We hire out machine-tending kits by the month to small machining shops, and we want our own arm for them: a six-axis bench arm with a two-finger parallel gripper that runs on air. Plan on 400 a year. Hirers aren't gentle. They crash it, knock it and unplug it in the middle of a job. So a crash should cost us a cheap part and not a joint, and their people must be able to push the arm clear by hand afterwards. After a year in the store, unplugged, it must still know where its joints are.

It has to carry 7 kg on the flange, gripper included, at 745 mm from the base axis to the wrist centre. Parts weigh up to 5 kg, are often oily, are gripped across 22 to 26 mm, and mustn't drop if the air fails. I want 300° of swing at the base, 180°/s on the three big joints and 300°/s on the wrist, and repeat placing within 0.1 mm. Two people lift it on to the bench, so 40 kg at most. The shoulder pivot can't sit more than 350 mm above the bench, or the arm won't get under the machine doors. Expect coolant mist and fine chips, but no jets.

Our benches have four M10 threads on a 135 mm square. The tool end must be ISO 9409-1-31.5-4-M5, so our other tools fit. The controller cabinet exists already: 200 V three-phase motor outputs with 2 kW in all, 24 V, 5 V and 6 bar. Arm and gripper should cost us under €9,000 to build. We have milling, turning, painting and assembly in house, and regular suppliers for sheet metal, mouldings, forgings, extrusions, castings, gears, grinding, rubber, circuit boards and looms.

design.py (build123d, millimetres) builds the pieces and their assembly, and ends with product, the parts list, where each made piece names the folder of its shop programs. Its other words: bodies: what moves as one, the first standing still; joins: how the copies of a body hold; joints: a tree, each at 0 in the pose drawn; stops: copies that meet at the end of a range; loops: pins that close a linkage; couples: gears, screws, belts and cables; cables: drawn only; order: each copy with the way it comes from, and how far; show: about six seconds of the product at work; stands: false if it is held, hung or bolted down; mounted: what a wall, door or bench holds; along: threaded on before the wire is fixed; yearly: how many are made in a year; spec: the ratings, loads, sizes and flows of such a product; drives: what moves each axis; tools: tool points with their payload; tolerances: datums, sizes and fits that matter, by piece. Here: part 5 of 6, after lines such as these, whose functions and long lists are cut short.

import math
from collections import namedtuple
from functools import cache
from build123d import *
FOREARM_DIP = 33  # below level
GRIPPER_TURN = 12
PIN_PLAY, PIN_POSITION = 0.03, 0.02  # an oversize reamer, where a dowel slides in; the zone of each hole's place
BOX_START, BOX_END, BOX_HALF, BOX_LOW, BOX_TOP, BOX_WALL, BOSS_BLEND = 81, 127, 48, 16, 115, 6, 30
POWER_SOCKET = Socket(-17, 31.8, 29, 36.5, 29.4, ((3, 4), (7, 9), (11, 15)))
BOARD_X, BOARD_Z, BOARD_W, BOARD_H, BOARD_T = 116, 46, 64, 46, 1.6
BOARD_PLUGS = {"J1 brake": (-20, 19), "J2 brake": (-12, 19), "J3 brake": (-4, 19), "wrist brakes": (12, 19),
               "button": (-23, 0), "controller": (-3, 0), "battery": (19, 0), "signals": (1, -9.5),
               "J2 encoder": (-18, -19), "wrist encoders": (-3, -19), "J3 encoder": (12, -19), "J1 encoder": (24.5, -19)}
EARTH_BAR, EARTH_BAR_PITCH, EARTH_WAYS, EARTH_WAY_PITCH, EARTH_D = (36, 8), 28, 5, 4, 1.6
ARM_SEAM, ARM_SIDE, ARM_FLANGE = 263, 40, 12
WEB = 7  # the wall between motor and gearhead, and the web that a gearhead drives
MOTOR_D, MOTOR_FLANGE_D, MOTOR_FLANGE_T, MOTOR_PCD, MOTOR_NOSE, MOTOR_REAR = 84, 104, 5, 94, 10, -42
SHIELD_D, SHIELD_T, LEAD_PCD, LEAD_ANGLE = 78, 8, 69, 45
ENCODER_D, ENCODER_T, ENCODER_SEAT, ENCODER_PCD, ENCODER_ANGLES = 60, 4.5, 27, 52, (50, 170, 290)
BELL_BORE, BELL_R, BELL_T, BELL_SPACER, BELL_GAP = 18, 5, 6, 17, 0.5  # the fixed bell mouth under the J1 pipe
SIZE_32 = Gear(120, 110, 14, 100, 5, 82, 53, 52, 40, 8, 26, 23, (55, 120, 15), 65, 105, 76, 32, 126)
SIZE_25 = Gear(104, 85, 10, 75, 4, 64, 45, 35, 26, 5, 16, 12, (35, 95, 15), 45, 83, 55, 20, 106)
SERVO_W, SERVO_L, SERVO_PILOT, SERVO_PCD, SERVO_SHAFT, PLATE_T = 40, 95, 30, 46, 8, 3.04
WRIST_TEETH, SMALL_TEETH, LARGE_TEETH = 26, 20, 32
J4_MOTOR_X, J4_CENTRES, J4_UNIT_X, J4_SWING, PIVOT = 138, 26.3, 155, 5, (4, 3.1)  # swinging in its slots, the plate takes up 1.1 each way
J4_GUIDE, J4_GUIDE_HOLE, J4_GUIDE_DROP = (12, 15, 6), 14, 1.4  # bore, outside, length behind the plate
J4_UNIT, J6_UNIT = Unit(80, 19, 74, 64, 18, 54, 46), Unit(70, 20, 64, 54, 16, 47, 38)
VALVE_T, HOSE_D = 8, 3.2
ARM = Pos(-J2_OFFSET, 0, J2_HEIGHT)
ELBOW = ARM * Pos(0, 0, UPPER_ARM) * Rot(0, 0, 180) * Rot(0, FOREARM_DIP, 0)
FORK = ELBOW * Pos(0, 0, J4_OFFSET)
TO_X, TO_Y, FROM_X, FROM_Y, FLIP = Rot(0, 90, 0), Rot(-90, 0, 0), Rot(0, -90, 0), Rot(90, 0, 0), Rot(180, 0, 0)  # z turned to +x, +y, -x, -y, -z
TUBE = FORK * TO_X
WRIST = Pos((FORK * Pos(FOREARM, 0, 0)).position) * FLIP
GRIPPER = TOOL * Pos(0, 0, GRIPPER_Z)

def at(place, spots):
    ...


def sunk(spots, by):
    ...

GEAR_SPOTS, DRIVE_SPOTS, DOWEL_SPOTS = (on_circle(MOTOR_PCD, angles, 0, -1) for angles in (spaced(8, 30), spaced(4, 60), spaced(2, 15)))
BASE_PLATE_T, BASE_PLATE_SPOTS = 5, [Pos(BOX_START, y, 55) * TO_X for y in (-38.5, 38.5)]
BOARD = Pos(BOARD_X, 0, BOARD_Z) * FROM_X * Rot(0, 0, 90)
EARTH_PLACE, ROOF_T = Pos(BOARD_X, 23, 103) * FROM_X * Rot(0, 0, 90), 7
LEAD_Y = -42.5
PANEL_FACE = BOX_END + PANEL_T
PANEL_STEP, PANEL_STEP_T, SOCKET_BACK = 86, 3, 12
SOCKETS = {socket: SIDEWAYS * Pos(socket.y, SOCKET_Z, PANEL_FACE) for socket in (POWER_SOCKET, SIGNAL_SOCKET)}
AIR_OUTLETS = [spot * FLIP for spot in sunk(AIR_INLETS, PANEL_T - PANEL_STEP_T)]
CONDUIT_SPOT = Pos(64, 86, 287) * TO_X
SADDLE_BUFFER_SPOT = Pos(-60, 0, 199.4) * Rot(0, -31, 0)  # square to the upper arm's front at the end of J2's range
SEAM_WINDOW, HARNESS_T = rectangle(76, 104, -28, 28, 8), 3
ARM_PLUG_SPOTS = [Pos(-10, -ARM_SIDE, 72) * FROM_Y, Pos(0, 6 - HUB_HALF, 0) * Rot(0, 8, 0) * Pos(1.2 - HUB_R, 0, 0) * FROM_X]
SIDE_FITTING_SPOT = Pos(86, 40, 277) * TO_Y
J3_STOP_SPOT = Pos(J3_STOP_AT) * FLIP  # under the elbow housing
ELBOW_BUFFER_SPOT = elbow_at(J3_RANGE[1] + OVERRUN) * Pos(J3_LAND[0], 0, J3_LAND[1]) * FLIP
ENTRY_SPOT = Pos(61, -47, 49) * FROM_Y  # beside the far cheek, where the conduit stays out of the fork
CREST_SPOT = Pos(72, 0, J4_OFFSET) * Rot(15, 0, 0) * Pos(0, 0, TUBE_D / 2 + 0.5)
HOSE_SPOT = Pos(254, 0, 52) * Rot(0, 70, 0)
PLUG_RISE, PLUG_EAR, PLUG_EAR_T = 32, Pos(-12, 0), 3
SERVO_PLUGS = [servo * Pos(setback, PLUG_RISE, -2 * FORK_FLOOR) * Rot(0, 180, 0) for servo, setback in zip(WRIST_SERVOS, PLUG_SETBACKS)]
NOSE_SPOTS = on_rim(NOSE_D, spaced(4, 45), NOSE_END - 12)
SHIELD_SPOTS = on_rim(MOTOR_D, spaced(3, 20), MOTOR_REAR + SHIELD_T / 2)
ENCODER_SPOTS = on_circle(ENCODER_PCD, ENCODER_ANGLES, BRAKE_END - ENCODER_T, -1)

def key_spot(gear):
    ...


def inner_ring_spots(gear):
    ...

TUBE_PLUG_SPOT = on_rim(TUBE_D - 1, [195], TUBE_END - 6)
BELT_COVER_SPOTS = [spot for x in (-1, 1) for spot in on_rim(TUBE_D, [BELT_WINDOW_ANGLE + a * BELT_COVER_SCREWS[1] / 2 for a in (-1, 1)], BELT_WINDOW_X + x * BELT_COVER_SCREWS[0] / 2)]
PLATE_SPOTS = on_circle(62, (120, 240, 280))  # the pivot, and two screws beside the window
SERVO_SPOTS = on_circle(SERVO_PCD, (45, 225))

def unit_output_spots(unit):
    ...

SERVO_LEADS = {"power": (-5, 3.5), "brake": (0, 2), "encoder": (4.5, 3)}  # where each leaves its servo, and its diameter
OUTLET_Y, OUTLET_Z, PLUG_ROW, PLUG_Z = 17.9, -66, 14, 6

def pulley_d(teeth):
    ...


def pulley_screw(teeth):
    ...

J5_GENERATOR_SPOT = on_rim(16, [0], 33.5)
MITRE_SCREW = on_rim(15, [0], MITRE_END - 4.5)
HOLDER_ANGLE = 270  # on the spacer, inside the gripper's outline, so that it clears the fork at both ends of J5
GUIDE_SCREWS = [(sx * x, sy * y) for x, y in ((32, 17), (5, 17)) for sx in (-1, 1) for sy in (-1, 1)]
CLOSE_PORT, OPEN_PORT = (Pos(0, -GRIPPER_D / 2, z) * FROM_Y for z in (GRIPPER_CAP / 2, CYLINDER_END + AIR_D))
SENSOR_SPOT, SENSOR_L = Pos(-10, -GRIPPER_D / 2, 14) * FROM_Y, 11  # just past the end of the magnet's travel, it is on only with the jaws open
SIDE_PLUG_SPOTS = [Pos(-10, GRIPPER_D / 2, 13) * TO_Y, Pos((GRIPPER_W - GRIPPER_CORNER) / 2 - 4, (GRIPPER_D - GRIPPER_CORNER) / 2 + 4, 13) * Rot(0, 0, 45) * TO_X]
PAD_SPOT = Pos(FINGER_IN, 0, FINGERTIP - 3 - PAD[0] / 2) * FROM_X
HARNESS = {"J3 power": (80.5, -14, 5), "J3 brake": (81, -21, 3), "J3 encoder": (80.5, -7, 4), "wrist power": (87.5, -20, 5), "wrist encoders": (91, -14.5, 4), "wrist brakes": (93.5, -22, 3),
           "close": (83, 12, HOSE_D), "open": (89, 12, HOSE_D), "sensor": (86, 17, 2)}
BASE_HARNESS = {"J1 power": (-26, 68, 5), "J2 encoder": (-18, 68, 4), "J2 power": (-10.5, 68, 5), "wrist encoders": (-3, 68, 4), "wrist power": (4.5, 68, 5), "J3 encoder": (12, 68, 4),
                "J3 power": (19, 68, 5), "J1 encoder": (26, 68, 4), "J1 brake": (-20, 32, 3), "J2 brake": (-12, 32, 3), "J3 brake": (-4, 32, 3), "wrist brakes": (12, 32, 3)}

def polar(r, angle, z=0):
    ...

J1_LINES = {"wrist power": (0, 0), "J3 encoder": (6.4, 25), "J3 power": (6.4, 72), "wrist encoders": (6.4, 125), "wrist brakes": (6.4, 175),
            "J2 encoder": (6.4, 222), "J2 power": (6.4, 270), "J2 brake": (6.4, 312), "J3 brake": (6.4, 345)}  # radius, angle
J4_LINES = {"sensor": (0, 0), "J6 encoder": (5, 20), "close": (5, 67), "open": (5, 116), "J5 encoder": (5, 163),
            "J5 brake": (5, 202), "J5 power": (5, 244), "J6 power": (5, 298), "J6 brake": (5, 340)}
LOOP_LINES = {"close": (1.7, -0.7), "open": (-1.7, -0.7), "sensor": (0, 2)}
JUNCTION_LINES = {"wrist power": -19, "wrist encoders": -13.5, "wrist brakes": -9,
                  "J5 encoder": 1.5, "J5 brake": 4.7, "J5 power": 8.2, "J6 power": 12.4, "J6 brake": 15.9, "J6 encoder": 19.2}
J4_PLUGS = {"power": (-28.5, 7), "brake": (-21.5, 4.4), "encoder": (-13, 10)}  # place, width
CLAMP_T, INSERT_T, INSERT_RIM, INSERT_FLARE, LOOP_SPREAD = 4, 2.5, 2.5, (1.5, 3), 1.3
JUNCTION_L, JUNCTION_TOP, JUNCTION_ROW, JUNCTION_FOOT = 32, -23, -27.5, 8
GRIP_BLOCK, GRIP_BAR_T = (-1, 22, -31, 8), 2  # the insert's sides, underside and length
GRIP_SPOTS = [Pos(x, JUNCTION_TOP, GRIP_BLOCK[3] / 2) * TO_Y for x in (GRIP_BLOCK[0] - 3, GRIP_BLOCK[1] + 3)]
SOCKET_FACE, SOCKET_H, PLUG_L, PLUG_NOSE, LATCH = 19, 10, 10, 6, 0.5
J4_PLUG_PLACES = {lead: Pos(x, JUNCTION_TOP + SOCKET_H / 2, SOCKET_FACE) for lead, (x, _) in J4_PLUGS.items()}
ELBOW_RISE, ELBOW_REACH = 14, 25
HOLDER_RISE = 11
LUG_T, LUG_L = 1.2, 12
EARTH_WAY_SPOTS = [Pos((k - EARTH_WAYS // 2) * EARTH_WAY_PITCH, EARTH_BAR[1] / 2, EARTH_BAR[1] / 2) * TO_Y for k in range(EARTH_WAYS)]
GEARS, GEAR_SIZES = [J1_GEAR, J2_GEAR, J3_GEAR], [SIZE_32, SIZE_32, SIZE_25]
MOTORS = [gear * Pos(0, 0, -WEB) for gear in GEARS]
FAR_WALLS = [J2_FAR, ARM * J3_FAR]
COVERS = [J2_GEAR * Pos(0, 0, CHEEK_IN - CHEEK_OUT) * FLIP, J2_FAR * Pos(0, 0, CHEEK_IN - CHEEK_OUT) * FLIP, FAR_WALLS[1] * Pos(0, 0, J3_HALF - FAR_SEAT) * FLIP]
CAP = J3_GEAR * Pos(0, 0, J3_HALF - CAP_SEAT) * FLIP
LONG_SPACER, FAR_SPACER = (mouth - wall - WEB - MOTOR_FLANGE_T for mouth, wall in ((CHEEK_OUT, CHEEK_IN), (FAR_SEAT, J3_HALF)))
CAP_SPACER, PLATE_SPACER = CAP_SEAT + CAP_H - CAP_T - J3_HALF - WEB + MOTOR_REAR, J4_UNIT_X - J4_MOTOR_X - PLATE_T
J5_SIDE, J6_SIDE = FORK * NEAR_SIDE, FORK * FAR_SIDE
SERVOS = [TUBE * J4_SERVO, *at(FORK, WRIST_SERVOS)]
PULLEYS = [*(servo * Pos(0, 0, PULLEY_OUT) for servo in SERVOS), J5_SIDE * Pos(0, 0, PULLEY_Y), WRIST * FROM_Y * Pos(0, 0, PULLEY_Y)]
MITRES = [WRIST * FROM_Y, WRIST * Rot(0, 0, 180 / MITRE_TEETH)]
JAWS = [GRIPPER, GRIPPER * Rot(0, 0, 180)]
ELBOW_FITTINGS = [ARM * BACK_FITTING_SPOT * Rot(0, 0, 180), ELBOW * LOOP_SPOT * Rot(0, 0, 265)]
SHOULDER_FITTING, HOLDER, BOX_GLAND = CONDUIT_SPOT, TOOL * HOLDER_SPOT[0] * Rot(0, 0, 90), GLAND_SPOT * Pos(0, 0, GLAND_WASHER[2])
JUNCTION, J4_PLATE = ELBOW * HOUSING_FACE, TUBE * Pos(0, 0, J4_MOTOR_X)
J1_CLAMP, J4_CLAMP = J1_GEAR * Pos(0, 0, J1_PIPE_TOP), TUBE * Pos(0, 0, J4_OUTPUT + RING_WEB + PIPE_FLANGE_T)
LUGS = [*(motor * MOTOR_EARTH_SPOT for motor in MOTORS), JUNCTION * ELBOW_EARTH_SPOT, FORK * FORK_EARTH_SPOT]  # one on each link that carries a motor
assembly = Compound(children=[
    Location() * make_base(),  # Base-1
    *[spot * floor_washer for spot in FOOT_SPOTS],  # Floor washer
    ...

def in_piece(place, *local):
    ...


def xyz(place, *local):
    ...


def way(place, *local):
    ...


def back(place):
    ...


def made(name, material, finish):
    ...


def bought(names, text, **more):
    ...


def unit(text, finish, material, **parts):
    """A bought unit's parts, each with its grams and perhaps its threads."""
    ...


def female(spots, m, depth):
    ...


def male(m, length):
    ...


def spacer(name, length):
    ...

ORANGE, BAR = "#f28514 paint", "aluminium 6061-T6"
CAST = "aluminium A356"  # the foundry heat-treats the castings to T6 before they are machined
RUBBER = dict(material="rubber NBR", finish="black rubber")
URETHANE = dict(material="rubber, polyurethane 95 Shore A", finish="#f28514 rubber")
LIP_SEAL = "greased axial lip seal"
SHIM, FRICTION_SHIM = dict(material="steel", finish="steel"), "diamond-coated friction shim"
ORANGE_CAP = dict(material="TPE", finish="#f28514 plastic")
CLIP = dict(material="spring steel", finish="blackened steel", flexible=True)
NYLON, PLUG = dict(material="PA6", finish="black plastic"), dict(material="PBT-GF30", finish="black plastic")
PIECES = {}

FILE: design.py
for piece in (
    *(made(name, CAST, ORANGE) for name in ("Base", "Connector box", "Shoulder", "Upper arm", "Elbow fork", "Elbow housing", "Wrist fork", "Near wrist cover", "Far wrist cover", "Wrist body")),
    *(made(name, BAR, ORANGE) for name in ("Cheek cover", "Forearm tube", "Forearm ring")),
    *(made(name, "aluminium 5052-H32", ORANGE) for name in ("Hatch", "Belt cover")),
    *(made(name, BAR, "aluminium") for name in ("Motor housing", "End shield", "Large adapter", "Small adapter", "Large gear housing", "Small gear housing", "Trunnion", "Wrist cap",
                                                "Mitre carrier", "Connector housing", "Gripper body", "Gripper cap", "Tool ring", "Piston", "Base pipe", "J1 harness clamp", "J4 harness clamp")),
    *(made(name, "aluminium 7075-T6", "aluminium") for name in ("Large output hub", "Small output hub")),
    *(made(name, BAR, "#242426 paint") for name in ("Elbow cap", "Tool spacer")),
    *(made(name, "alloy steel 42CrMo4", "steel") for name in ("Motor shaft", "Elbow motor shaft", "Wrist shaft", "Mitre shaft", "Wrist sleeve", "Crosshead", "Jaw", "Tool flange")),
    *(made(name, "steel DC01", "zinc steel") for name in ("Floor plate", "Forearm motor plate", "Wrist motor plate")),
    *(made(name, "acetal (POM)", "white plastic") for name in ("Forearm pipe", "Forearm guide", "Bell mouth")),
    made("Stop ring", "structural steel S355", "blackened steel"),
    # The fingers are milled from quenched and tempered bar
    made("Finger", "alloy steel 42CrMo4", "nickel"), made("Guide plate", "wear steel 450 HB", "nickel"), made("Rod bush", "phosphor bronze", "bronze"),
    made("Brake board", "FR4", "green plastic"),

    unit("frameless servo motor 76 x 36, 200 V 750 W, 2.1 N m rated, 6.4 N m peak", "copper", "steel", Stator=[540], Rotor=[165]),
    unit("spring-applied hollow-shaft brake 24 V 10 W, 2.5 N m", "blackened steel", "steel", Brake=[180, female(sunk(ENCODER_SPOTS, ENCODER_T), 2.5, 5)], Brake_disc=[35]),
    unit("hollow-shaft absolute encoder 5 V, 19 bit, multi-turn", "green plastic", "FR4", Encoder=[20], Encoder_ring=[20]),
    # Each circular spline and cup is drawn with only the holes that are used, and the size 25 cup is ordered with a 34 mm boss
    unit("strain wave reducer set size 32, 120:1", "steel", "steel", Large_circular_spline=[410], Large_flexspline=[130], Large_wave_generator=[330]),
    unit("strain wave reducer set size 25, 100:1", "steel", "steel", Small_circular_spline=[180], Small_flexspline=[65], Small_wave_generator=[150]),
    unit("strain wave reducer set size 17, 80:1", "steel", "steel", J5_circular_spline=[65], J5_flexspline=[25], J5_wave_generator=[60, female(J5_GENERATOR_SPOT, 3, 4)]),
    unit("hollow strain wave reducer unit size 17, 50:1, with crossed roller bearing", "steel", "steel", J4_reducer_housing=[420, female([spot * FLIP for spot in PLATE_SPOTS], 3, 5)],
         J4_reducer_output=[400, female(unit_output_spots(J4_UNIT), 3, 8)], J4_reducer_input=[150]),
    unit("strain wave reducer unit size 14, 50:1, with crossed roller bearing and a stepped input shaft", "steel", "steel", J6_reducer_housing=[330], J6_reducer_output=[270, female(unit_output_spots(J6_UNIT), 3, 8)],
         J6_reducer_input=[60]),
    unit("sealed crossed roller bearing RU85UU 55x120x15", "steel", "steel", Large_main_bearing_inner=[360, female(inner_ring_spots(SIZE_32), 5, 15)], Large_main_bearing_outer=[640]),
    unit("sealed crossed roller bearing RU66UU 35x95x15", "steel", "steel", Small_main_bearing_inner=[220, female(inner_ring_spots(SIZE_25), 4, 15)], Small_main_bearing_outer=[400]),
    unit("ball bearing 6806-2RS 30x42x7, clearance C3", "steel", "steel", Motor_bearing_inner=[9], Motor_bearing_outer=[17]),  # both rings of a motor's bearings are pressed
    unit("ball bearing 6807-2RS 35x47x7, clearance C3", "steel", "steel", Front_bearing_inner=[11], Front_bearing_outer=[19]),
    unit("ball bearing 6813-2RS 65x85x10", "steel", "steel", Trunnion_bearing_inner=[45], Trunnion_bearing_outer=[80]),
    unit("ball bearing 6810-2RS 50x65x7", "steel", "steel", Wrist_bearing_inner=[18], Wrist_bearing_outer=[32]),
    unit("AC servo motor 40 frame, 200 V 100 W, with 24 V brake, 17 bit absolute encoder, flying leads, M3 flange holes and a 12 mm long shaft", "black paint", "aluminium", Servo_case=[430, female(SERVO_SPOTS, 3, 6)], Servo_rotor=[90]),
    bought("Input bearing inner, Input bearing outer", "BEARING 688"), bought("Tip bearing inner, Tip bearing outer", "BEARING 685"),
    *(bought(name, f"timing pulley 3GT, {teeth} teeth, bore 8", material="aluminium", finish="aluminium", threads=female(pulley_screw(teeth), 3, (pulley_d(teeth) - SERVO_SHAFT) / 2 - 0.1))
      for name, teeth in (("Pulley", WRIST_TEETH), ("Small pulley", SMALL_TEETH))),
    bought("Large pulley", "timing pulley 3GT, 32 teeth, bore 25", material="aluminium", finish="aluminium"),
    bought("J4 belt", "toothed belt 3GT 132 x 6", **RUBBER), bought("J5 belt", "toothed belt 3GT 336 x 6", **RUBBER), bought("J6 belt", "toothed belt 3GT 249 x 6", **RUBBER),
    bought("Mitre gear", "hardened mitre gear module 1, 18 teeth, bore 8", material="steel", finish="blackened steel", threads=female(MITRE_SCREW, 3, 3.5)),
    bought("Motor seal", "oil seal 35x45x4", **RUBBER), bought("Wrist seal", "oil seal 60x70x5", **RUBBER),
    bought("Base seal", f"{LIP_SEAL} 144x158", **RUBBER), bought("Shoulder seal", f"{LIP_SEAL} 121x135", **RUBBER),
    bought("Elbow seal", f"{LIP_SEAL} 105x116", **RUBBER), bought("Nose seal", f"{LIP_SEAL} 71x83", **RUBBER),
    bought("Pipe seal", "V-ring 22, low section", **RUBBER),
    bought("Large cup shim", f"{FRICTION_SHIM} 26x52", **SHIM), bought("Large output shim", f"{FRICTION_SHIM} 52x76", **SHIM),
    bought("Small cup shim", f"{FRICTION_SHIM} 16x35", **SHIM), bought("Small output shim", f"{FRICTION_SHIM} 35x55", **SHIM),
    bought("Large spline shim", f"{FRICTION_SHIM} 84x110", **SHIM), bought("Small spline shim", f"{FRICTION_SHIM} 66x85", **SHIM),
    bought("Generator key", "parallel key DIN 6885 A 4x4x10", **SHIM), bought("Generator ring", "retaining ring DIN 471 32x1.5", **CLIP),
    bought("Small generator ring", "retaining ring DIN 471 20x1.2", **CLIP), bought("Gearhead dowel", "hardened pull dowel ISO 8735 6x16", **SHIM),
    bought("Flange dowel", "dowel pin ISO 2338 5 h8 x 14", **SHIM), bought("Stop pin", "hardened dowel pin ISO 8734 12x55", **SHIM), bought("Stop ring dowel", "hardened hollow dowel 9x5.5x8", **SHIM),
    # J3's peak torque loads the stop to 22 MPa. A crash at full speed and load, 52 J, crushes it by 5 mm at 70 MPa, which the castings bear; it is then renewed
    bought("Elbow stop", "polyamide stop 14 x 20 on an M5 stud", material="PA6", finish="#f28514 plastic", threads=male(5, 8)),
    bought("Stop buffer", "buffer 22 x 6 on an M6 stud", threads=male(6, 8), **URETHANE),
    bought("J5 cup shim", f"{FRICTION_SHIM} 11.5x27", **SHIM), bought("J5 generator ring", "retaining ring DIN 471 8x0.8", **CLIP),
    bought("Tip shim", "laminated shim ring 5x7, peeled to fit", **SHIM), bought("Mitre shim", "laminated shim ring 8x10.4, peeled to the mounting distance", **SHIM),
    bought("Motor shim", "laminated shim ring 30x33.4, peeled to fit", **SHIM), bought("Wrist shim", "laminated shim ring 50x54, peeled to fit", **SHIM),
    bought("Cover seal", "O-ring 102x1.5, greased", **RUBBER), bought("Cylinder seal", "O-ring 50x1.5", **RUBBER), bought("Piston seal", "O-ring 47x1.5", **RUBBER), bought("Rod seal", "O-ring 7.5x1.5", **RUBBER),
    bought("Shaft cap", "sealing cap 24", **RUBBER), bought("Large hub cap", "sealing cap 23", **RUBBER), bought("Small hub cap", "sealing cap 12", **RUBBER),
    bought("Saddle cap", "sealing cap 80", **ORANGE_CAP), bought("Access cap", "sealing plug 9.5", **ORANGE_CAP),
    bought("Harness plate", "split cable entry plate 34 x 62, slit for each cable", **RUBBER), bought("Base harness plate", "split cable entry plate 84 x 47 with strain relief", **NYLON),
    *(bought(name, f"slit multi-hole cable insert {size}", **RUBBER) for name, size in (("J1 clamp insert", "25, 9 holes"), ("J4 clamp insert", "20, 9 holes"),
                                                                                         ("Conduit insert", "M16, 3 holes"), ("Junction insert", "23 x 9, 6 holes"))),
    # The wrist loom comes from the harness maker as one tested unit
    bought("Wrist junction", "potted junction of the wrist loom, 250 V 5 A, with three keyed sockets", grams=35, threads=female(GRIP_SPOTS, 3, 7), **PLUG),
    bought("Junction bar", "strain relief bar 35 x 8 x 2", material="steel", finish="zinc steel"),
    *(bought(f"J4 {lead} plug", f"keyed latching plug, {text}", **PLUG) for lead, text in (("power", "4 poles, 250 V 5 A"), ("brake", "2 poles, 24 V 2 A"), ("encoder", "7 poles, 5 V"))),
    bought("Servo plug", "keyed plugs 250 V 5 A for power, brake and encoder, in a holder", **PLUG),
    bought("Finger pad", "grooved gripper pad 30 x 9 x 2, 60 Shore A", material="rubber NBR", finish="#b4b6b8 rubber"),
    bought("Holding valve", "double pilot-operated check valve M3, 8 bar", material="aluminium", finish="aluminium", threads=female(sunk([CLOSE_PORT, OPEN_PORT], -VALVE_T), 3, 4)),
    bought("Earth bar", "earth bar, 5 ways of 2.5 mm2", material="brass", finish="brass"), bought("Earth lug", "ring terminal M4 with a toothed face", material="copper", finish="nickel"),
    bought("Gland washer", "sealing washer M20", material="PA6", finish="white plastic"), bought("Bumper", "buffer 14 x 9 on an M5 stud", threads=male(5, 8), material=URETHANE["material"], finish="black rubber"),
    bought("Box gland", "conduit gland M20 for 17 mm", threads=male(20, 7), **NYLON), bought("Hose gland", "conduit gland M12 for 10 mm", threads=male(12, 7), **NYLON),
    bought("Shoulder fitting", "swivel conduit elbow M20 for 17 mm", threads=male(20, 7), **NYLON), bought("Conduit elbow", "swivel conduit elbow M16 for 13 mm", threads=male(16, 7), **NYLON),
    bought("Conduit gland", "conduit gland M16 for 13 mm", threads=male(16, 7), **NYLON), bought("Conduit holder", "swivel conduit holder M6 for 10 mm", threads=male(6, 8), **NYLON),
    bought("Release button", "push button M8, 24 V 3 A", material="PA6", finish="#e8c414 plastic", threads=male(8, 12)),
    bought("Breather", "membrane vent plug M5", threads=male(5, 6), **NYLON),
    bought("Robot socket", "bayonet socket, shell 20, 28 poles, 350 V 13 A, IP65", material="zinc", finish="nickel", grams=60),
    bought("Signal socket", "screened bayonet socket, shell 16, 19 poles, IP65", material="zinc", finish="nickel", grams=40),
    bought("Battery", "protected lithium battery 3.6 V 2.4 Ah, size AA, with a plug", grams=19, **NYLON), bought("Battery holder", "clip for an AA battery", **NYLON),
    *(bought(name, f"push-in fitting M3 for {hose} mm hose", material="brass", finish="nickel", threads=male(3, 3.5)) for name, hose in (("Air fitting", HOSE_D), ("Air inlet", 4))),
    bought("Jaw sensor", "magnetic cylinder sensor M5, 24 V", material="stainless steel", finish="stainless steel", threads=male(5, SENSOR_L)),
    bought("Piston magnet", "neodymium ring magnet 42 x 36 x 1.5", material="steel", finish="nickel"),
    spacer("Cheek spacer", LONG_SPACER), spacer("Elbow spacer", FAR_SPACER), spacer("Cap spacer", CAP_SPACER), spacer("Plate spacer", PLATE_SPACER), spacer("Bell mouth spacer", BELL_SPACER),
    bought("Pivot screw", "shoulder screw 4 x 3, M3", material="stainless steel", finish="stainless steel", threads=[{**male(3, PIVOT[1] + 4)[0], "from": [0, 0, -PIVOT[1]]}]),

    # Cap screws are class 12.9 and countersunk screws 10.9. Every screw and set screw takes medium threadlocker; the heads on the covers have a sealing coat
    bought("Floor bolt", "ISO4017 M10x30"), bought("Floor washer", "ISO7089 M10"),
    # These dowels are m6 in reamed H7 holes, a drive fit that is drawn size on size
    bought("Seam dowel, Fork dowel", "ISO2338 5x12"), bought("Gripper dowel", "ISO2338 4x16"),
    bought("Wrist cap dowel", "ISO2338 4x8"), bought("Tool ring dowel", "ISO2338 3x8"),
    bought("Wedge pin", "hardened dowel pin ISO 8734 3x18", material="steel", finish="steel"),
    bought("Rim screw", "ISO4762 M2.5x8"), bought("Board screw, Forearm plate screw, Junction bar screw", "ISO4762 M3x8"), bought("Finger screw", "ISO4762 M3x10"),
    bought("Ring screw", "ISO4762 M3x12"), bought("J5 spline screw, Brake screw, Valve screw, Junction screw", "ISO4762 M3x14"),
    bought("Flange screw", "ISO4762 M3x16"), bought("J4 reducer screw, J6 reducer screw", "ISO4762 M3x25"),
    bought("Earth screw", "ISO4762 M4x6", finish="zinc steel"), bought("Gripper cap screw", "ISO4762 M4x12", finish="zinc steel"), bought("Housing screw, Earth bar screw", "ISO4762 M4x16"),
    bought("Small spline screw, Small bearing screw, Small output screw", "ISO4762 M4x20"), bought("Gripper screw", "ISO4762 M4x35"), bought("Box screw", "ISO4762 M4x45"),
    bought("J5 cup screw", "ISO4762 M5x10"), bought("Trunnion screw, Spacer screw", "ISO4762 M5x12"), bought("Small cup screw, Gearhead screw", "ISO4762 M5x16"),
    bought("Motor screw, Large bearing screw, Large output screw, Fork screw", "ISO4762 M5x20"), bought("Large spline screw", "ISO4762 M5x30"), bought("Shoulder screw", "ISO4762 M5x35"),
    bought("Stop ring screw", "ISO10642 M5x35"), bought("Piston screw", "ISO10642 M4x10"), bought("Belt cover screw", "ISO7380 M3x4"),
    bought("Tie screw", "ISO4762 M5x90"), bought("Seam screw", "ISO4762 M6x25"), bought("Large cup screw", "ISO4762 M8x20"),
    bought("Housing side screw", "ISO7380 M2.5x4"), bought("Encoder screw", "ISO7380 M2.5x8"),
    bought("Floor plate screw, Socket screw, Battery screw, Earth terminal, Gripper plug", "ISO7380 M3x6"),
    bought("Forearm servo screw, Carrier screw, Servo plug screw", "ISO7380 M3x8"), bought("Forearm pipe screw, Harness plate screw, Bell mouth screw", "ISO7380 M3x10"),
    bought("Base pipe screw", "ISO7380 M3x12"), bought("Base plug, Tube plug", "ISO7380 M4x5"),
    bought("Wrist plate screw", "ISO7380 M4x8"), bought("Skirt plug, Fork plug", "ISO7380 M4x4"), bought("Wrist cover screw", "ISO7380 M4x16"), bought("Long wrist cover screw", "ISO7380 M4x20"),
    bought("Elbow plug", "ISO7380 M6x8", finish="blackened steel"), bought("Arm plug", "ISO7380 M6x8", finish="blackened steel"),
    bought("Hatch screw", "ISO10642 M2.5x8"), bought("Cover screw, Wrist servo screw, Guide screw, Shield screw", "ISO10642 M3x8"), bought("Cap screw", "ISO10642 M3x8", finish="blackened steel"),
    bought("Pulley set screw, J5 set screw, Mitre set screw", "ISO4026 M3x4"), bought("Nose set screw", "ISO4026 M3x6"), bought("Casting plug", "ISO4026 M4x4"),
):
    PIECES.update(piece)

# The order of assembly also says which body each copy moves with, and what it is pressed or bonded to.
# Flat joints of castings, covers and gearheads take a film of liquid gasket, and the seats of the earth lugs and the earth bar are bare metal
BODIES, JOINS = {"base": []}, []
UP, DOWN = [0, 0, 1], [0, 0, -1]


def some(name, count, batch=0):
    return [f"{name}-{batch * count + k + 1}" for k in range(count)]


def put(body, copies, side=None, travel=40, **joins):
    copies = [copies] if isinstance(copies, str) else copies
    BODIES.setdefault(body, []).extend(copies)
    JOINS.extend([copy, other, how] for how, other in joins.items() for copy in copies)
    return {"put": copies, **({"from": side, "travel": travel} if side else {})}


def each(body, copies, spots, travel=20):
    """Screws that each come from a side of their own."""
    return [put(body, copy, way(spot), travel) for copy, spot in zip(copies, spots)]


def together(side, travel, *parts):
    """The parts of one bought unit: (body, copy) or (body, copy, what it is pressed on)."""
    for body, copy, *host in parts:
        put(body, copy, **({"press": host[0]} if host else {}))
    return {"put": [part[1] for part in parts], **({"from": side, "travel": travel} if side else {})}


def bearing(name, number, inner, outer, side, travel=20):
    return together(side, travel, (inner[0], f"{name} inner-{number}", *inner[1:]), (outer[0], f"{name} outer-{number}", *outer[1:]))


def group(name, steps, side, travel):
    return [{"group": name, "steps": steps}, {"put": ["@" + name], "from": side, "travel": travel}]


def belt(body, name):
    return {**put(body, name), "in_place": "wound"}  # an endless belt, laid over its pulleys while the motor plate is slack


def earth(n, link, travel):
    return [put(link, f"Earth lug-{n}", way(LUGS[n - 1]), travel), put(link, f"Earth screw-{n}", way(LUGS[n - 1]), travel)]


def main_motor(k, link, casting, size, number):
    """Dowels and bolts gearhead k to its casting; then builds its motor on the bench, pushes it in and bolts it."""
    n, place, spin = k + 1, MOTORS[k], f"J{k + 1} rotor"
    front, rear, housing = way(place), back(place), f"Motor housing-{n}"
    shaft, ring = (f"Motor shaft-{n}", f"Generator ring-{n}") if size == "Large" else ("Elbow motor shaft-1", "Small generator ring-1")
    steps = [put(link, housing), put(link, f"Stator-{n}", rear, 60, glue=housing),
             bearing("Front bearing", n, (spin, shaft), (link, housing), rear, 70),
             *group(f"J{n} shaft", [put(spin, shaft), put(spin, f"Rotor-{n}", rear, 65, glue=shaft), put(spin, f"Motor shim-{n}", rear, 35)], rear, 100),
             bearing("Motor bearing", n, (spin, shaft), (link, f"End shield-{n}"), rear, 40), put(link, f"End shield-{n}", rear, 40),
             *each(link, some("Shield screw", 3, k), at(place, SHIELD_SPOTS)), together(rear, 30, (link, f"Brake-{n}"), (spin, f"Brake disc-{n}")), put(link, some("Brake screw", 3, k), rear, 30),
             put(spin, f"Encoder ring-{n}", rear, 15, glue=shaft), put(link, f"Encoder-{n}", rear, 15), put(link, some("Encoder screw", 3, k), rear, 15),
             put(link, f"Motor seal-{n}", front, 40, press=housing), put(spin, f"Generator key-{n}", way(place * key_spot(GEAR_SIZES[k])), 10), put(spin, f"{size} wave generator-{number}", front, 30),
             {**put(spin, ring), "in_place": "opened"}]
    steps += [put(spin, "Shaft cap-1", rear, 10, press=shaft)] if n == 2 else []
    return [put(link, some("Gearhead dowel", 2, k), rear, 110, press=casting), put(link, some("Gearhead screw", 8, k), rear, 110),
            *group(f"J{n} motor", steps, rear, 140), put(link, some("Motor screw", 4, k), rear, 90), *earth(n, link, 90)]


def gearhead(k, link, driven, size, n):
    front, rear = way(GEARS[k]), back(GEARS[k])
    clamp = [put(link, some(f"{size} bearing screw", 8), front, 30)] if k else [
        put(link, some("Stop ring dowel", 4), front, 10, press="Large main bearing outer-1"), put(link, "Stop ring-1", front, 10), put(link, some("Stop ring screw", 8), front, 35)]
    return [put(link, f"{size} gear housing-{n}"), bearing(f"{size} main bearing", n, (driven,), (link,), front), *clamp,
            put(driven, f"{size} output hub-{n}", front, 30), put(driven, f"{size} output shim-{n}", front, 10), put(driven, f"{size} cup shim-{n}", rear, 45),
            put(driven, f"{size} flexspline-{n}", rear, 50), put(driven, some(f"{size} cup screw", 8, n - 1), rear, 60),
            put(link, f"{size} circular spline-{n}", rear, 30), put(link, f"{size} spline shim-{n}", rear, 10), put(link, f"{size} adapter-{n}", rear, 20),
            put(link, some(f"{size} spline screw", 8, n - 1), rear, 40)]


def far_support(k, link):
    out = back(FAR_WALLS[k])
    return [put(link, f"Trunnion-{k + 1}", out, 100, glue=f"Trunnion bearing inner-{k + 1}"), put(link, some("Trunnion screw", 4, k), out, 80)]


def cover(link, name, seal, spacers, screws, place):
    return [put(link, spacers, way(place), 70), *group(name, [put(link, name), {**put(link, f"Cover seal-{seal}"), "in_place": "opened"}], way(place), 40), put(link, screws, way(place), 15)]


def servo(k, link, plate, screws):
    place, spin = SERVOS[k], f"J{k + 4} motor"
    return [together(None, 0, (link, f"Servo case-{k + 1}"), (spin, f"Servo rotor-{k + 1}")), put(link, plate, way(place), 20), put(link, screws, way(place), 15), *fit_pulley(k, spin)]


def fit_pulley(k, spin):
    return [put(spin, f"Pulley-{k}" if k else "Small pulley-1", way(PULLEYS[k]), 15), put(spin, f"Pulley set screw-{k + 1}", way(PULLEYS[k], 1, 0, 0), 10)]


NEAR, FAR, REAR, FRONT, AHEAD, BEHIND = [0, -1, 0], [0, 1, 0], [1, 0, 0], [-1, 0, 0], way(TUBE), back(TUBE)

BASE_STEPS = [
    put("base", "Base-1"), *group("J1 gearhead", [*gearhead(0, "base", "shoulder", "Large", 1), put("shoulder", "Base pipe-1", UP, 150),
                                                  put("shoulder", "J1 clamp insert-1", UP, 10, press="Base pipe-1"), put("shoulder", "J1 harness clamp-1", UP, 10),
                                                  put("shoulder", some("Base pipe screw", 2), UP, 15), put("shoulder", "Pipe seal-1", DOWN, 110, press="Base pipe-1")], UP, 130),
    *main_motor(0, "base", "Base-1", "Large", 1), put("base", some("Bell mouth spacer", 2), DOWN, 50), put("base", "Bell mouth-1", DOWN, 35), put("base", some("Bell mouth screw", 2), DOWN, 35),
    put("base", "Base seal-1", UP, 50, glue="Base-1"), put("base", "Base plug-1", NEAR, 15),
    *group("shoulder", [put("shoulder", "Shoulder-1"), put("shoulder", "Stop pin-1", DOWN, 85, press="Shoulder-1")], UP, 60),
    put("shoulder", some("Shoulder screw", 8), UP, 230), put("shoulder", "Skirt plug-1", NEAR, 20),
    put("shoulder", "Saddle cap-1", UP, 180, press="Shoulder-1"), put("shoulder", "Shoulder fitting-1", REAR, 20), put("shoulder", "Stop buffer-1", way(SADDLE_BUFFER_SPOT), 15)]

ARM_STEPS = [
    *group("upper arm", [put("upper arm", "Upper arm-1"), *group("J2 gearhead", [*gearhead(1, "shoulder", "upper arm", "Large", 2), put("upper arm", "Large hub cap-1", FAR, 10, press="Large output hub-2")], NEAR, 90),
                         put("upper arm", some("Large output screw", 8), FAR, 60), bearing("Trunnion bearing", 1, ("shoulder",), ("upper arm", "Upper arm-1"), FAR),
                         put("upper arm", "Shoulder seal-1", NEAR, 10, glue="Upper arm-1"), put("upper arm", "Shoulder seal-2", FAR, 10, glue="Upper arm-1"),
                         put("upper arm", "Hatch-1", NEAR, 20), put("upper arm", some("Hatch screw", 2), NEAR, 20), put("upper arm", "Arm plug-1", NEAR, 15),
                         *each("upper arm", some("Casting plug", 2), ARM_PLUG_SPOTS, 10), put("upper arm", "Bumper-1", REAR, 15), put("upper arm", some("Seam dowel", 2), UP, 15, press="Upper arm-1")], UP, 160),
    *far_support(0, "shoulder"), *main_motor(1, "shoulder", "Shoulder-1", "Large", 2),
    put("upper arm", "Harness plate-1", UP, 15), put("upper arm", "Elbow fork-1", UP, 20), put("upper arm", some("Seam screw", 4), UP, 200),
    put("upper arm", "Conduit elbow-1", REAR, 20), put("upper arm", "Conduit gland-1", FAR, 40),
    put("upper arm", "Stop buffer-2", way(ELBOW_BUFFER_SPOT), 15), put("upper arm", "Casting plug-3", FRONT, 10)]

THROUGH_WINDOW = [(-PLUG_NOSE - 1, 0, 0), (0, 0, 12), (12, 0, 0), (0, -60, 0)]
ELBOW_STEPS = [
    *group("elbow", [put("elbow", "Elbow housing-1"), *group("J3 gearhead", [*gearhead(2, "upper arm", "elbow", "Small", 1), put("elbow", "Small hub cap-1", FAR, 10, press="Small output hub-1")], NEAR, 90),
                     put("elbow", some("Small output screw", 8), FAR, 60), bearing("Trunnion bearing", 2, ("upper arm",), ("elbow", "Elbow housing-1"), FAR),
                     put("elbow", "Elbow seal-1", NEAR, 20, glue="Elbow housing-1"), put("elbow", "Elbow seal-2", FAR, 20, glue="Elbow housing-1"),
                     put("elbow", "Elbow plug-1", way(ELBOW * CREST_SPOT), 15), put("elbow", "Elbow stop-1", way(ELBOW * J3_STOP_SPOT), 15)], AHEAD, 170),
    *far_support(1, "upper arm"), *main_motor(2, "upper arm", "Elbow fork-1", "Small", 1),
    *group("loop fitting", [put("elbow", "Conduit elbow-2"), put("elbow", "Conduit insert-1", NEAR, 10, press="Conduit elbow-2")], FAR, 40), put("elbow", "Conduit gland-2", FAR, 40),
    *group("junction", [put("elbow", "Wrist junction-1"), put("elbow", "Junction insert-1", way(FORK), 12), put("elbow", "Junction bar-1", way(FORK), 10),
                        put("elbow", some("Junction bar screw", 2), way(FORK), 12)], AHEAD, 15),
    put("elbow", some("Junction screw", 2), AHEAD, 45), *earth(4, "elbow", 15),
    # The J4 drive is built in its tube on the bench; the belt hangs on the servo's pulley as the plate goes in.
    # Its tension is set from outside, through the window, where both locking screws of the plate lie
    *group("J4 drive", [put("elbow", "Forearm tube-1"), together(BEHIND, 110, ("elbow", "J4 reducer housing-1"), ("forearm", "J4 reducer output-1"), ("J4 input", "J4 reducer input-1")),
                        put("elbow", some("J4 reducer screw", 8), BEHIND, 90), put("J4 input", "Large pulley-1", BEHIND, 70, press="J4 reducer input-1"), put("elbow", some("Plate spacer", 3), BEHIND, 80),
                        *group("J4 servo", [*servo(0, "elbow", "Forearm motor plate-1", some("Forearm servo screw", 2)),
                                            put("elbow", "Forearm guide-1", BEHIND, 110, snap="Forearm motor plate-1")], BEHIND, 70), belt("elbow", "J4 belt-1"),
                        put("elbow", ["Pivot screw-1", *some("Forearm plate screw", 2)], BEHIND, 70), put("elbow", "Tube plug-1", way(TUBE * TUBE_PLUG_SPOT[0]), 15)], AHEAD, 70),
    put("elbow", some("Tie screw", 4), AHEAD, 100),
    *({**put("elbow", f"J4 {lead} plug-1", snap="Wrist junction-1"), "path": [in_piece(Location((0, 0, 0), FORK.orientation), *move) for move in THROUGH_WINDOW]} for lead in reversed(J4_PLUGS)),
    put("elbow", "Belt cover-1", FAR, 20), *each("elbow", some("Belt cover screw", 4), at(TUBE, BELT_COVER_SPOTS), 10),
    put("forearm", "Forearm ring-1", AHEAD, 20), put("forearm", some("Ring screw", 8), AHEAD, 25), put("forearm", "Forearm pipe-1", AHEAD, 70),
    put("forearm", "J4 clamp insert-1", AHEAD, 10, press="Forearm pipe-1"), put("forearm", "J4 harness clamp-1", AHEAD, 10), put("forearm", some("Forearm pipe screw", 2), AHEAD, 20),
    put("forearm", "Fork dowel-1", AHEAD, 15, press="Forearm ring-1")]

WRIST_STEPS = [
    put("forearm", "Wrist fork-1", AHEAD, 25), put("forearm", some("Fork screw", 4), AHEAD, 125), put("forearm", some("Access cap", 4), AHEAD, 25, press="Wrist fork-1"),
    put("forearm", some("Fork plug", 2), way(FORK), 12), put("forearm", "Hose gland-1", way(FORK * HOSE_SPOT), 15),
    *group("wrist body", [put("wrist", "Wrist body-1"), bearing("Tip bearing", 1, ("J5 input", "Wrist shaft-1"), ("wrist", "Wrist body-1"), NEAR, 40), put("J5 input", "Tip shim-1", NEAR, 30),
                          bearing("Wrist bearing", 1, ("forearm", "Wrist sleeve-1"), ("wrist", "Wrist body-1"), NEAR, 25),
                          bearing("Wrist bearing", 2, ("forearm", "Mitre carrier-1"), ("wrist", "Wrist body-1"), FAR, 25),
                          put("wrist", "Wrist seal-1", NEAR, 15, press="Wrist body-1"), put("wrist", "Wrist seal-2", FAR, 15, press="Wrist body-1"),
                          *group("J6 reducer", [together(None, 0, ("wrist", "J6 reducer housing-1"), ("flange", "J6 reducer output-1"), ("J6 input", "J6 reducer input-1")),
                                                put("J6 input", "Mitre shim-2", UP, 20), put("J6 input", "Mitre gear-2", UP, 20), put("J6 input", "Mitre set screw-2", way(MITRES[1], 1, 0, 0), 10)], DOWN, 80),
                          put("wrist", some("J6 reducer screw", 6), DOWN, 45), *each("wrist", some("Nose set screw", 4), at(WRIST, NOSE_SPOTS), 12),
                          put("wrist", "Nose seal-1", DOWN, 15, glue="Wrist body-1")], AHEAD, 110),
    *group("J6 cross drive", [put("forearm", "Mitre carrier-1"),
                              *group("cross shaft", [put("J6 cross shaft", "Mitre shaft-1"), bearing("Input bearing", 2, ("J6 cross shaft", "Mitre shaft-1"), ("forearm", "Mitre carrier-1"), NEAR, 50)], FAR, 55),
                              bearing("Input bearing", 3, ("J6 cross shaft", "Mitre shaft-1"), ("forearm", "Mitre carrier-1"), NEAR),
                              put("forearm", "Wrist shim-1", NEAR, 30), put("J6 cross shaft", "Mitre shim-1", NEAR, 20), put("J6 cross shaft", "Mitre gear-1", NEAR, 20),
                              put("J6 cross shaft", "Mitre set screw-1", way(MITRES[0], 1, 0, 0), 10), *fit_pulley(4, "J6 cross shaft")], FAR, 60),
    put("forearm", some("Carrier screw", 6, 1), FAR, 20),
    # The J5 reducer goes in as the others do: the cup, the circular spline over it, and then the wave generator, in plain view
    put("wrist", "J5 cup shim-1", NEAR, 40), put("wrist", "J5 flexspline-1", NEAR, 50), put("wrist", some("J5 cup screw", 6), NEAR, 50),
    put("forearm", "Wrist sleeve-1", NEAR, 35), put("forearm", "J5 circular spline-1", NEAR, 25),
    *group("J5 input", [put("J5 input", "Wrist shaft-1"), put("J5 input", "J5 wave generator-1", FAR, 45), {**put("J5 input", "J5 generator ring-1"), "in_place": "opened"},
                        put("J5 input", "J5 set screw-1", way(J5_SIDE, 1, 0, 0), 10)], NEAR, 55),
    put("forearm", some("Wrist cap dowel", 2), NEAR, 15, press="Wrist fork-1"),
    *group("wrist cap", [put("forearm", "Wrist cap-1"), bearing("Input bearing", 1, ("J5 input", "Wrist shaft-1"), ("forearm", "Wrist cap-1"), FAR)], NEAR, 25),
    put("forearm", some("J5 spline screw", 8), NEAR, 25), put("forearm", some("Carrier screw", 6), NEAR, 20), *fit_pulley(3, "J5 input"),
    *group("J5 servo", servo(1, "forearm", "Wrist motor plate-1", some("Wrist servo screw", 2)), NEAR, 115), put("forearm", some("Wrist plate screw", 2), NEAR, 20),
    *group("J6 servo", servo(2, "forearm", "Wrist motor plate-2", some("Wrist servo screw", 2, 1)), FAR, 115), put("forearm", some("Wrist plate screw", 2, 1), FAR, 20),
    belt("forearm", "J5 belt-1"), belt("forearm", "J6 belt-1"), *earth(5, "forearm", 20),
    *each("forearm", some("Servo plug", 2), at(FORK, SERVO_PLUGS)), *each("forearm", some("Servo plug screw", 2), at(FORK, SERVO_PLUGS)),
    *(step for k, (name, side) in enumerate((("Near", NEAR), ("Far", FAR))) for step in (
        put("forearm", f"{name} wrist cover-1", side, 25), put("forearm", [f"Long wrist cover screw-{k + 1}", *some("Wrist cover screw", 3, k), *some("Rim screw", 5, k)], side, 30)))]

GRIPPER_STEPS = [
    *group("flange", [put("flange", "Tool flange-1"), put("flange", "Tool ring dowel-1", DOWN, 15, press="Tool flange-1"), put("flange", "Tool ring-1", DOWN, 40)], DOWN, 15),
    put("flange", some("Flange screw", 8), DOWN, 30),
    *group("spacer", [put("flange", "Tool spacer-1"), put("flange", "Flange dowel-1", UP, 15, glue="Tool spacer-1"), put("flange", "Conduit holder-1", way(HOLDER), 15)], DOWN, 20), put("flange", some("Spacer screw", 4), DOWN, 35),
    *group("gripper", [
        put("flange", "Gripper body-1"), put("flange", "Rod seal-1", UP, 25), put("flange", "Rod bush-1", UP, 20, press="Gripper body-1"),
        # Slots, pins and slides are packed with lithium grease
        *group("wedge", [put("piston", "Crosshead-1"), put("right jaw", "Jaw-1", way(JAWS[0], 1, 0, 0), 15), put("left jaw", "Jaw-2", way(JAWS[1], 1, 0, 0), 15),
                         put("piston", some("Wedge pin", 2), way(GRIPPER, 0, 1, 0), 25, press="Crosshead-1")], DOWN, 30),
        put("flange", "Guide plate-1", DOWN, 25), put("flange", some("Guide screw", len(GUIDE_SCREWS)), DOWN, 15),
        # The piston's screw is set in sealant
        *group("piston", [put("piston", "Piston-1"), {**put("piston", "Piston seal-1"), "in_place": "opened"}, put("piston", "Piston magnet-1", UP, 10, glue="Piston-1")], UP, 15),
        put("piston", "Piston screw-1", UP, 15), put("flange", "Cylinder seal-1", UP, 10), put("flange", "Gripper cap-1", UP, 10),
        put("flange", some("Gripper dowel", 2), UP, 20, press="Gripper body-1"), put("flange", some("Gripper cap screw", 4), UP, 20),
        *(step for k, body in enumerate(("right jaw", "left jaw")) for step in (put(body, f"Finger-{k + 1}", way(JAWS[k], 1, 0, 0), 20), put(body, some("Finger screw", 2, k), way(JAWS[k], 1, 0, 0), 15),
                                                                              put(body, f"Finger pad-{k + 1}", way(JAWS[k] * PAD_SPOT), 8, glue=f"Finger-{k + 1}"))),
        put("flange", "Holding valve-1", way(GRIPPER * OPEN_PORT), 10), put("flange", some("Valve screw", 2), way(GRIPPER * OPEN_PORT), 20),
        put("flange", [*some("Air fitting", 2), "Jaw sensor-1"], way(GRIPPER * OPEN_PORT), 15), *each("flange", some("Gripper plug", 2), at(GRIPPER, SIDE_PLUG_SPOTS), 12)], DOWN, 15),
    put("flange", some("Gripper screw", 4), DOWN, 80)]

CLOSING_STEPS = [
    *cover("shoulder", "Cheek cover-1", 1, some("Cheek spacer", 3), some("Cover screw", 3), COVERS[0]),
    *cover("shoulder", "Cheek cover-2", 2, some("Cheek spacer", 3, 1), some("Cover screw", 3, 1), COVERS[1]),
    *cover("upper arm", "Cheek cover-3", 3, some("Elbow spacer", 3), some("Cover screw", 3, 2), COVERS[2]),
    *cover("upper arm", "Elbow cap-1", 4, some("Cap spacer", 2), some("Cap screw", 2), CAP),
    put("base", "Base harness plate-1", REAR, 15), put("base", some("Harness plate screw", 2), REAR, 15),
    *group("box", [put("base", "Connector box-1"), put("base", "Brake board-1", FRONT, 45), put("base", some("Board screw", 4), FRONT, 50),
                   put("base", "Earth bar-1", FRONT, 45), put("base", some("Earth bar screw", 2), FRONT, 55),
                   put("base", "Gland washer-1", UP, 10), put("base", ["Box gland-1", "Release button-1"], UP, 20)], REAR, 20), put("base", some("Box screw", 4), REAR, 80),
    *group("connector", [put("base", "Connector housing-1"), *group("battery", [put("base", "Battery holder-1"), put("base", "Battery-1", FRONT, 20, snap="Battery holder-1")], FRONT, 35),
                         put("base", some("Battery screw", 2), FRONT, 35), put("base", ["Robot socket-1", "Signal socket-1", *some("Air inlet", 2)], REAR, 20), put("base", some("Air fitting", 2, 1), FRONT, 15),
                         put("base", some("Socket screw", 8), REAR, 15), put("base", [*some("Housing side screw", 3), "Breather-1"], NEAR, 12)], REAR, 35),
    put("base", some("Housing screw", 4), REAR, 45), put("base", some("Earth terminal", 3), REAR, 15),
    put("base", "Floor plate-1", DOWN, 15), put("base", some("Floor plate screw", 4), DOWN, 15),
    *({**put("base", some(name, 2, k)), "path": [[0, 0, 45], [side * 150, 0, 0]]} for name in ("Floor washer", "Floor bolt") for k, side in enumerate((-1, 1)))]


def hinge(name, on, moves, place, span_=None):
    return {"name": name, "type": "hinge", "on": on, "moves": moves, "at": xyz(place), "axis": way(place), **({"range": span_} if span_ else {})}


def spinning(name, on, place):
    return hinge(name, on, name, place)


def slide(name, moves, travel, place, *direction):
    return {"name": name, "type": "slide", "on": "flange", "moves": moves, "at": xyz(place), "axis": way(place, *direction), "range": [0, travel]}


def reducer(follows, drive, ratio, *between):
    return {"follows": follows, "drive": drive, "ratio": ratio, "between": list(between), "unit": True}


def drive(joint, by, rated, peak, speed, **more):
    return {"joint": joint, "by": by, "rated": rated, "peak": peak, "speed": speed, "brake": True, **more}


def dowel_holes(face, into):
    """A gearhead's two dowel holes are placed from its mounting face and from the bore round the motor's nose. into: the way along z to the metal."""
    return {"datums": [in_piece(face, MOTOR_PCD / 2, 0, 0), in_piece(face, MOTOR_D / 2, 0, 2 * into)],
            "features": [{"at": in_piece(face * spot, 0, 0, -into * WEB / 2), "size": "H7", "position": PIN_POSITION} for spot in DOWEL_SPOTS]}


WRIST_BEND, HOLDER_TO_FRONT, AIR_BAR = 90 - FOREARM_DIP, 180 - HOLDER_ANGLE - GRIPPER_TURN, 6


def course(body, place, *points, shift=(0, 0, 0)):
    return [(body, (place * Pos(Vector(p) + Vector(shift))).position) for p in points]


def round_motor(k, body, *points):
    return course(body, MOTORS[k], *(polar(*p) for p in points))


def headings(stops):
    legs = [b - a for (_, a), (_, b) in zip(stops, stops[1:])]
    return [heading.normalized() for heading in (legs[0], *(a / a.length ** 2 + b / b.length ** 2 for a, b in zip(legs, legs[1:])), legs[-1])]

def cable(d, *courses, finish="black rubber"):
    """A smooth run through the points of its courses."""
    stops = [stop for part in courses for stop in part]
    return {"d": d, "finish": finish, "through": [[body, xyz(Pos(p)), way(Location(), *heading)] for (body, p), heading in zip(stops, headings(stops))]}


def within(conduit, aside):
    """Along a conduit, as far to the side of its middle as at its start."""
    stops, ways = [], headings(conduit)
    for (body, p), before, heading in zip(conduit, ways[:1] + ways, ways):
        aside -= (before + heading) * (aside.dot(heading) / (1 + before.dot(heading)))
        stops.append((body, p + aside))
    return stops


WORLD, ORANGE_CORE, GREEN_CORE, BLACK_CORE, AIR_HOSE = Location(), "#e06a10 rubber", "#2f8f46 rubber", "black rubber", "black plastic"
LEAD_COLOURS, EARTH_CORE = {"power": ORANGE_CORE, "brake": BLACK_CORE, "encoder": GREEN_CORE}, "#b8c820 rubber"


def behind(socket, y, z):
    return course("base", SOCKETS[socket], (y, z, -SOCKET_BACK), (y, z, -SOCKET_BACK - 7))


def board_plug(name):
    return course("base", BOARD, (0, 0, BOARD_T + 6), (0, 0, BOARD_T + 9), shift=(*BOARD_PLUGS[name], 0))


def through_plate(name):
    y, z, _ = BASE_HARNESS[name]
    return course("base", WORLD, (BOX_START + BASE_PLATE_T + 2, y, z), (BOX_START - 1, y, z))


def from_socket(name, y, z, *points):
    """Out of the robot socket, over the board, and through the base's harness plate."""
    return [*behind(POWER_SOCKET, y, z), *course("base", WORLD, *points), *through_plate(name)]


def from_board(name):
    return [*board_plug(name), *through_plate(name)]


def up_j1(name, start, *points):
    """Down the base, round the bell mouth and up the pipe through J1. The cores twist between the base's harness plate and the clamp on the pipe."""
    x, y, _ = polar(*J1_LINES[name])
    return [*start, *course("base", WORLD, *points, (x, y, 28), (x, y, 42)), *course("shoulder", J1_CLAMP * Rot(0, 0, LEAD_ANGLE), (x, y, -8), (x, y, CLAMP_T + 1))]


def in_shoulder(*points):
    return course("shoulder", WORLD, *points)


def up_the_arm(lane, name, *points):
    """Through the far trunnion of J2, up the upper arm and through the harness plate."""
    x, y, _ = HARNESS[name]
    return [*course("shoulder", ARM, (lane, 70, -6)), *course("upper arm", ARM, (lane, 50, -4), (lane, 36, 9), (lane + 2, 33, 36), (lane + 12, 31, 70), *points,
                                                              (x, y, ARM_SEAM - 4 * HARNESS_T), (x, y, ARM_SEAM - HARNESS_T / 2))]


def far_trunk(name, start, lane, low, high):
    """From the clamp on J1, up the far cheek and up the arm."""
    return [*start, *in_shoulder(*low, (lane, 75, 215), (lane, 90, 238)), *course("shoulder", ARM, (lane, 99, -40), (lane, 92, -16)), *up_the_arm(lane, name, *high)]


def in_elbow(*points):
    return course("elbow", FORK, *points)


def at_junction(name, depth=0):
    return course("elbow", JUNCTION, (0, 0, -5), (0, 0, depth), shift=(JUNCTION_LINES[name], JUNCTION_ROW, 0))


def through_j4(name):
    """Loose through the guide and the pipe, and fast in the clamp at the pipe's far end."""
    radius, angle = J4_LINES[name]
    guided, clamped = polar(radius * (J4_GUIDE[0] - 3.7) / 10, angle + 90), polar(radius, angle + 90)
    return [*course("elbow", J4_PLATE * Pos(J4_GUIDE_DROP, 0), (0, 0, -J4_GUIDE[2] - 1), (0, 0, PLATE_T), shift=guided), *course("forearm", J4_CLAMP, (0, 0, -7), (0, 0, CLAMP_T), shift=clamped)]


def at_outlet(lead, body, servo):
    x = SERVO_LEADS[lead][0]
    return course(body, servo, (x, OUTLET_Y, OUTLET_Z), (x, OUTLET_Y, OUTLET_Z - 4))


def at_servo_plug(k, x):
    """Through the fork's window, over the servo's tail, and into a plug."""
    r = PLUG_RISE - OUTLET_Y - 4.5
    turn = [(x, -4.5 - y, PLUG_Z - r + z) for y, z, _ in (polar(r, angle) for angle in (0, 25, 50, 72, 90))]
    return course("forearm", FORK * SERVO_PLUGS[k], (x, OUTLET_Y - PLUG_RISE, -11), *turn)


def j4_lead(lead, *points):
    """From the J4 servo to its plug on the junction."""
    return cable(SERVO_LEADS[lead][1], at_outlet(lead, "elbow", SERVOS[0]), in_elbow(*points), course("elbow", JUNCTION * J4_PLUG_PLACES[lead], (0, 0, -PLUG_L - 4), (0, 0, -PLUG_L)), finish=LEAD_COLOURS[lead])


def wrist_leads(k, lead, bight, points):
    """From the clamp on the junction, back in a bight and through J4 to the plug of J5 or J6, and the servo's own flying lead from there."""
    (x, d), name = SERVO_LEADS[lead], f"J{k + 5} {lead}"
    return [cable(d, at_junction(name, GRIP_BLOCK[3])[::-1], in_elbow(*bight), through_j4(name), course("forearm", FORK, *points), at_servo_plug(k, PLUG_ROW - x), finish=LEAD_COLOURS[lead]),
            cable(d, at_outlet(lead, "forearm", SERVOS[k + 1]), at_servo_plug(k, -x), finish=LEAD_COLOURS[lead])]


def mouth(body, fitting):
    return course(body, fitting, (ELBOW_REACH - 8, 0, ELBOW_RISE), (ELBOW_REACH, 0, ELBOW_RISE))


# Each conduit is as long as its joints' ranges need, at bends of three diameters
BASE_CONDUIT = [*course("base", BOX_GLAND, (0, 0, 12), (0, 0, 23)), *course("base", WORLD, (109, -7, 170), (114, 18, 207), (128, 66, 216)),
                *course("shoulder", WORLD, (151, 116, 210), (163, 165, 199), (151, 203, 181), (122, 219, 152), (93, 203, 130), (81, 165, 127), (78, 116, 152), (78, 90, 205)),
                *mouth("shoulder", SHOULDER_FITTING)[::-1]]
ELBOW_CONDUIT = [*mouth("upper arm", ELBOW_FITTINGS[0]), *course("upper arm", WORLD, (130, -18, 629), (156, -5, 666), (173, 20, 716), (153, 48, 760), (112, 76, 767)),
                 *course("elbow", WORLD, (55, 102, 742), (-5, 118, 712), (-56, 113, 697), (-80, 85, 693)), *course("elbow", ELBOW * ENTRY_SPOT, (0, 0, 16), (0, 0, 6))]
LOOP_CONDUIT = [*course("upper arm", ARM * SIDE_FITTING_SPOT, (0, 0, 6), (0, 0, 16)), *course("upper arm", WORLD, (84, 100, 590), (78, 138, 605), (48, 158, 608)),
                *course("elbow", WORLD, (15, 142, 613), (-20, 96, 615), (-53, 68, 626)), *mouth("elbow", ELBOW_FITTINGS[1])[::-1]]
WRIST_CONDUIT = [*course("forearm", FORK * HOSE_SPOT, (0, 0, 6), (0, 0, 13)), *course("forearm", WORLD, (-290, -4, 606), (-338, -30, 592), (-386, -44, 567), (-408, -32, 531)),
                 *course("flange", WORLD, (-405, -3, 491), (-385, 27, 463), (-353, 62, 447), (-322, 93, 438), (-285, 98, 428), (-269, 72, 420), (-281, 47, 415)),
                 *course("flange", HOLDER, (7, 0, HOLDER_RISE), (0, 0, HOLDER_RISE))]


def bend(body, fitting):
    return course(body, fitting, (3, 0, ELBOW_RISE - 3), (0, 0, -3))


def enter(body, spot, conduit, a, b):
    """Out through a gland and along its conduit."""
    return [*course(body, spot, (a, b, -7)), *within(conduit, (spot * Pos(a, b)).position - spot.position)]


def wrist_trunk(name, start, across, top, *points):
    """Over the elbow in its conduit, and into the junction."""
    way_in = [*bend("upper arm", ELBOW_FITTINGS[0])[::-1], *ELBOW_CONDUIT, *course("elbow", ELBOW * ENTRY_SPOT, (0, 0, -8))]
    return [*start, *course("upper arm", ARM, top), *within(way_in, Vector(0, *across)), *in_elbow(*points), *at_junction(name)]


def tool_line(name, start, low, lane, high, top, bight, points, port, loop, finish):
    """One hose or lead from the base to the gripper, through three conduits and J4."""
    a, b = LOOP_LINES[name]
    under_elbow = within([*bend("elbow", ELBOW_FITTINGS[1])[::-1], *LOOP_CONDUIT[::-1], *course("upper arm", ARM * SIDE_FITTING_SPOT, (0, 0, -7))], Vector(way(ELBOW_FITTINGS[1], a, b, 0)) * math.hypot(a, b))
    return cable(HARNESS[name][2], start, enter("base", BOX_GLAND, BASE_CONDUIT + bend("shoulder", SHOULDER_FITTING) + course("shoulder", CONDUIT_SPOT, (0, 0, -16)), b, a),
                 course("shoulder", ARM, low), up_the_arm(lane, name, *high), course("upper arm", ARM, top),
                 under_elbow[:1:-1], course("elbow", ELBOW_FITTINGS[1], (4, 0, ELBOW_RISE - 4), (0, 0, 0), (0, 0, -7), shift=Vector(a, b) * LOOP_SPREAD),
                 in_elbow(*bight), through_j4(name), course("forearm", FORK, *points), course("forearm", FORK * HOSE_SPOT, (b, a, -18)),
                 enter("forearm", FORK * HOSE_SPOT, WRIST_CONDUIT, b, a), course("flange", HOLDER, (-9, a, HOLDER_RISE + b)), course("flange", GRIPPER, *loop),
                 course("flange", GRIPPER * port, (0, 0, 11), (0, 0, 4)), finish=finish)


def earth_way(k, *points):
    return [*course("base", EARTH_PLACE * EARTH_WAY_SPOTS[k], (0, 0, 0), (0, 0, 4)), *course("base", WORLD, *points)]


def at_lug(k, body):
    return course(body, LUGS[k], (LUG_L + 4, 0, LUG_T + 1.5), (LUG_L - 2, 0, LUG_T + EARTH_D / 2))


def main_power(k, body, socket_end, bar_end, run, stator_end, lug_end):
    """A main motor's bundle. Its earth core joins it at the harness plate, and leaves it again for the lug on the motor's flange."""
    plate = socket_end[-2:]
    return [cable(5, socket_end, run, round_motor(k, body, *stator_end, (37.5, LEAD_ANGLE, -48)), finish=ORANGE_CORE),
            cable(EARTH_D, bar_end, plate, run, round_motor(k, body, *lug_end), at_lug(k, body), finish=EARTH_CORE)]


def from_air_outlet(k, *points):
    return [*course("base", AIR_OUTLETS[k], (0, 0, 4), (0, 0, 10)), *course("base", WORLD, *points)]


def pair(*courses):
    """A red and a black wire side by side."""
    return [cable(1.5, [(body, p + (0, y, 0)) for part in courses for body, p in part], finish=finish) for y, finish in ((-1, "red rubber"), (1, BLACK_CORE))]


def earth_loop(start, end, reach, finish):
    a, b = ((spot * Pos(0, 0, 1.5)).position for spot in (start, end))
    return cable(3, course("base", WORLD, a, a + (8, 0, 0), (PANEL_FACE + reach - 4, LEAD_Y, a.Z - 2), (PANEL_FACE + reach + 2, LEAD_Y, (a.Z + b.Z) / 2), (PANEL_FACE + reach - 4, LEAD_Y, b.Z + 2), b + (8, 0, 0), b), finish=finish)


# Rails, all but the battery's from the controller's cabinet; its stop button cuts the amplifiers and the brake rail.
# The robot socket has 28 contacts of 13 A: 18 phases, earth, 6 brake outputs, 24 V and two returns.
# The signal socket has 19: 6 data pairs, 5 V, 0 V, the screen and the battery's monitor, which all go to the board, and 3 for the jaw sensor.
#   200 V three-phase, 4.5 A rated and 14 A peak: amplifiers 1 to 3, each by an orange bundle of 4 x 0.75 mm2 to the stator of J1, J2, J3.
#   200 V three-phase, 1.1 A rated and 3.5 A peak: amplifiers 4 to 6, by the orange wrist trunk, 10 x 0.25 mm2, to the junction in the forearm tube; from there 4 cores to each servo.
#   24 V, 3 A: brake outputs 1 to 6 to the brake board; from there a black pair to each brake of J1, J2, J3, and the black wrist trunk, 4 x 0.25 mm2, to the junction,
#       whence a black pair goes to each servo. The release button feeds all six through the board's fuse and diodes; its supply is live only in the controller's service mode.
#   5 V, 1 A: encoder inputs 1 to 6 to the board; from there a green bundle of screened 0.08 mm2 pairs to each encoder of J1, J2, J3, and the green wrist trunk to the junction.
#   3.6 V, 0.1 mA: the battery, through a diode on the board, by a core of its own in every green bundle. With the 0 V core it keeps all six turn counts while the cabinet is off or unplugged.
#   24 V, 20 mA: the jaw sensor, by its grey lead to a digital input.
#   Air, 6 bar: the controller's 5/2 valve, by the two air inlets and two black 3.2 mm hoses to the gripper's holding valve. They and the sensor lead run in the outer conduits.
#   Protective earth: from the robot socket to the earth bar in the box, and on by the two outer loops to the connector housing. The earth core of each orange bundle has a way of its own
#       in the bar, and ends on a lug: on the motor flanges in base, shoulder and elbow fork, and by tails from the junction and the J6 plug on the elbow housing and the wrist fork.
# No bundle has a jacket: they are loose, greased, fine-stranded 600 V ETFE cores (0.75 mm2 is 1.55 across, 0.25 mm2 is 1.05) in a braided sleeve, so each core takes a joint's twist
# by itself: over 230 mm or more between the clamps of J1, and 170 at J4, it is sheared by under 1%. Their crimped contacts are threaded through the pipes and the split plates and then clicked into the plugs
J2_POWER = [*up_j1("J2 power", [], (70, -10, 67), (50, -9, 40), (44, -8, 23), (22, -6, 8)), *in_shoulder((0, -7, 187), (2, -25, 202), (5, -56, 201), (5, -75, 215), (7, -83, 221))]
J3_POWER = [*far_trunk("J3 power", up_j1("J3 power", [], (66, 21, 65), (54, 22, 49), (45, 14, 18), (25, 8, 8)), -3, [(2, 6, 185), (2, 41, 205), (2, 48, 205)], [(39, 18, 138), (77, -6, 232)]),
            *course("upper arm", ARM, (82, -20, 280), (76.5, -40, 300)), *round_motor(2, "upper arm", (84, 40, -3), (73, 38, -5))]
WRIST_POWER = wrist_trunk("wrist power", far_trunk("wrist power", up_j1("wrist power", [], (73, 5, 67), (52, 4, 31), (49, 2, 23), (12, -1, 10)), -9, [(0, 0, 192), (-4, 43, 205), (-5, 50, 204)],
                                                   [(41, 9, 145), (89, -19, 244)]), (0, -2.1), (99, -20, 275), (67, -19, 3), (68, -20, -4), (71, -23, -13))
CABLES = [
    *main_power(0, "base", from_socket("J1 power", -8, 4, (125, -25, 71), (118, -25, 72)), earth_way(0, (108, -3, 78), (106, -10, 75), (102, -17, 72)), course("base", WORLD, (70, -26, 67)),
                [(50, 27, -41)], [(51, 49, -16), (50, 57, -14)]),
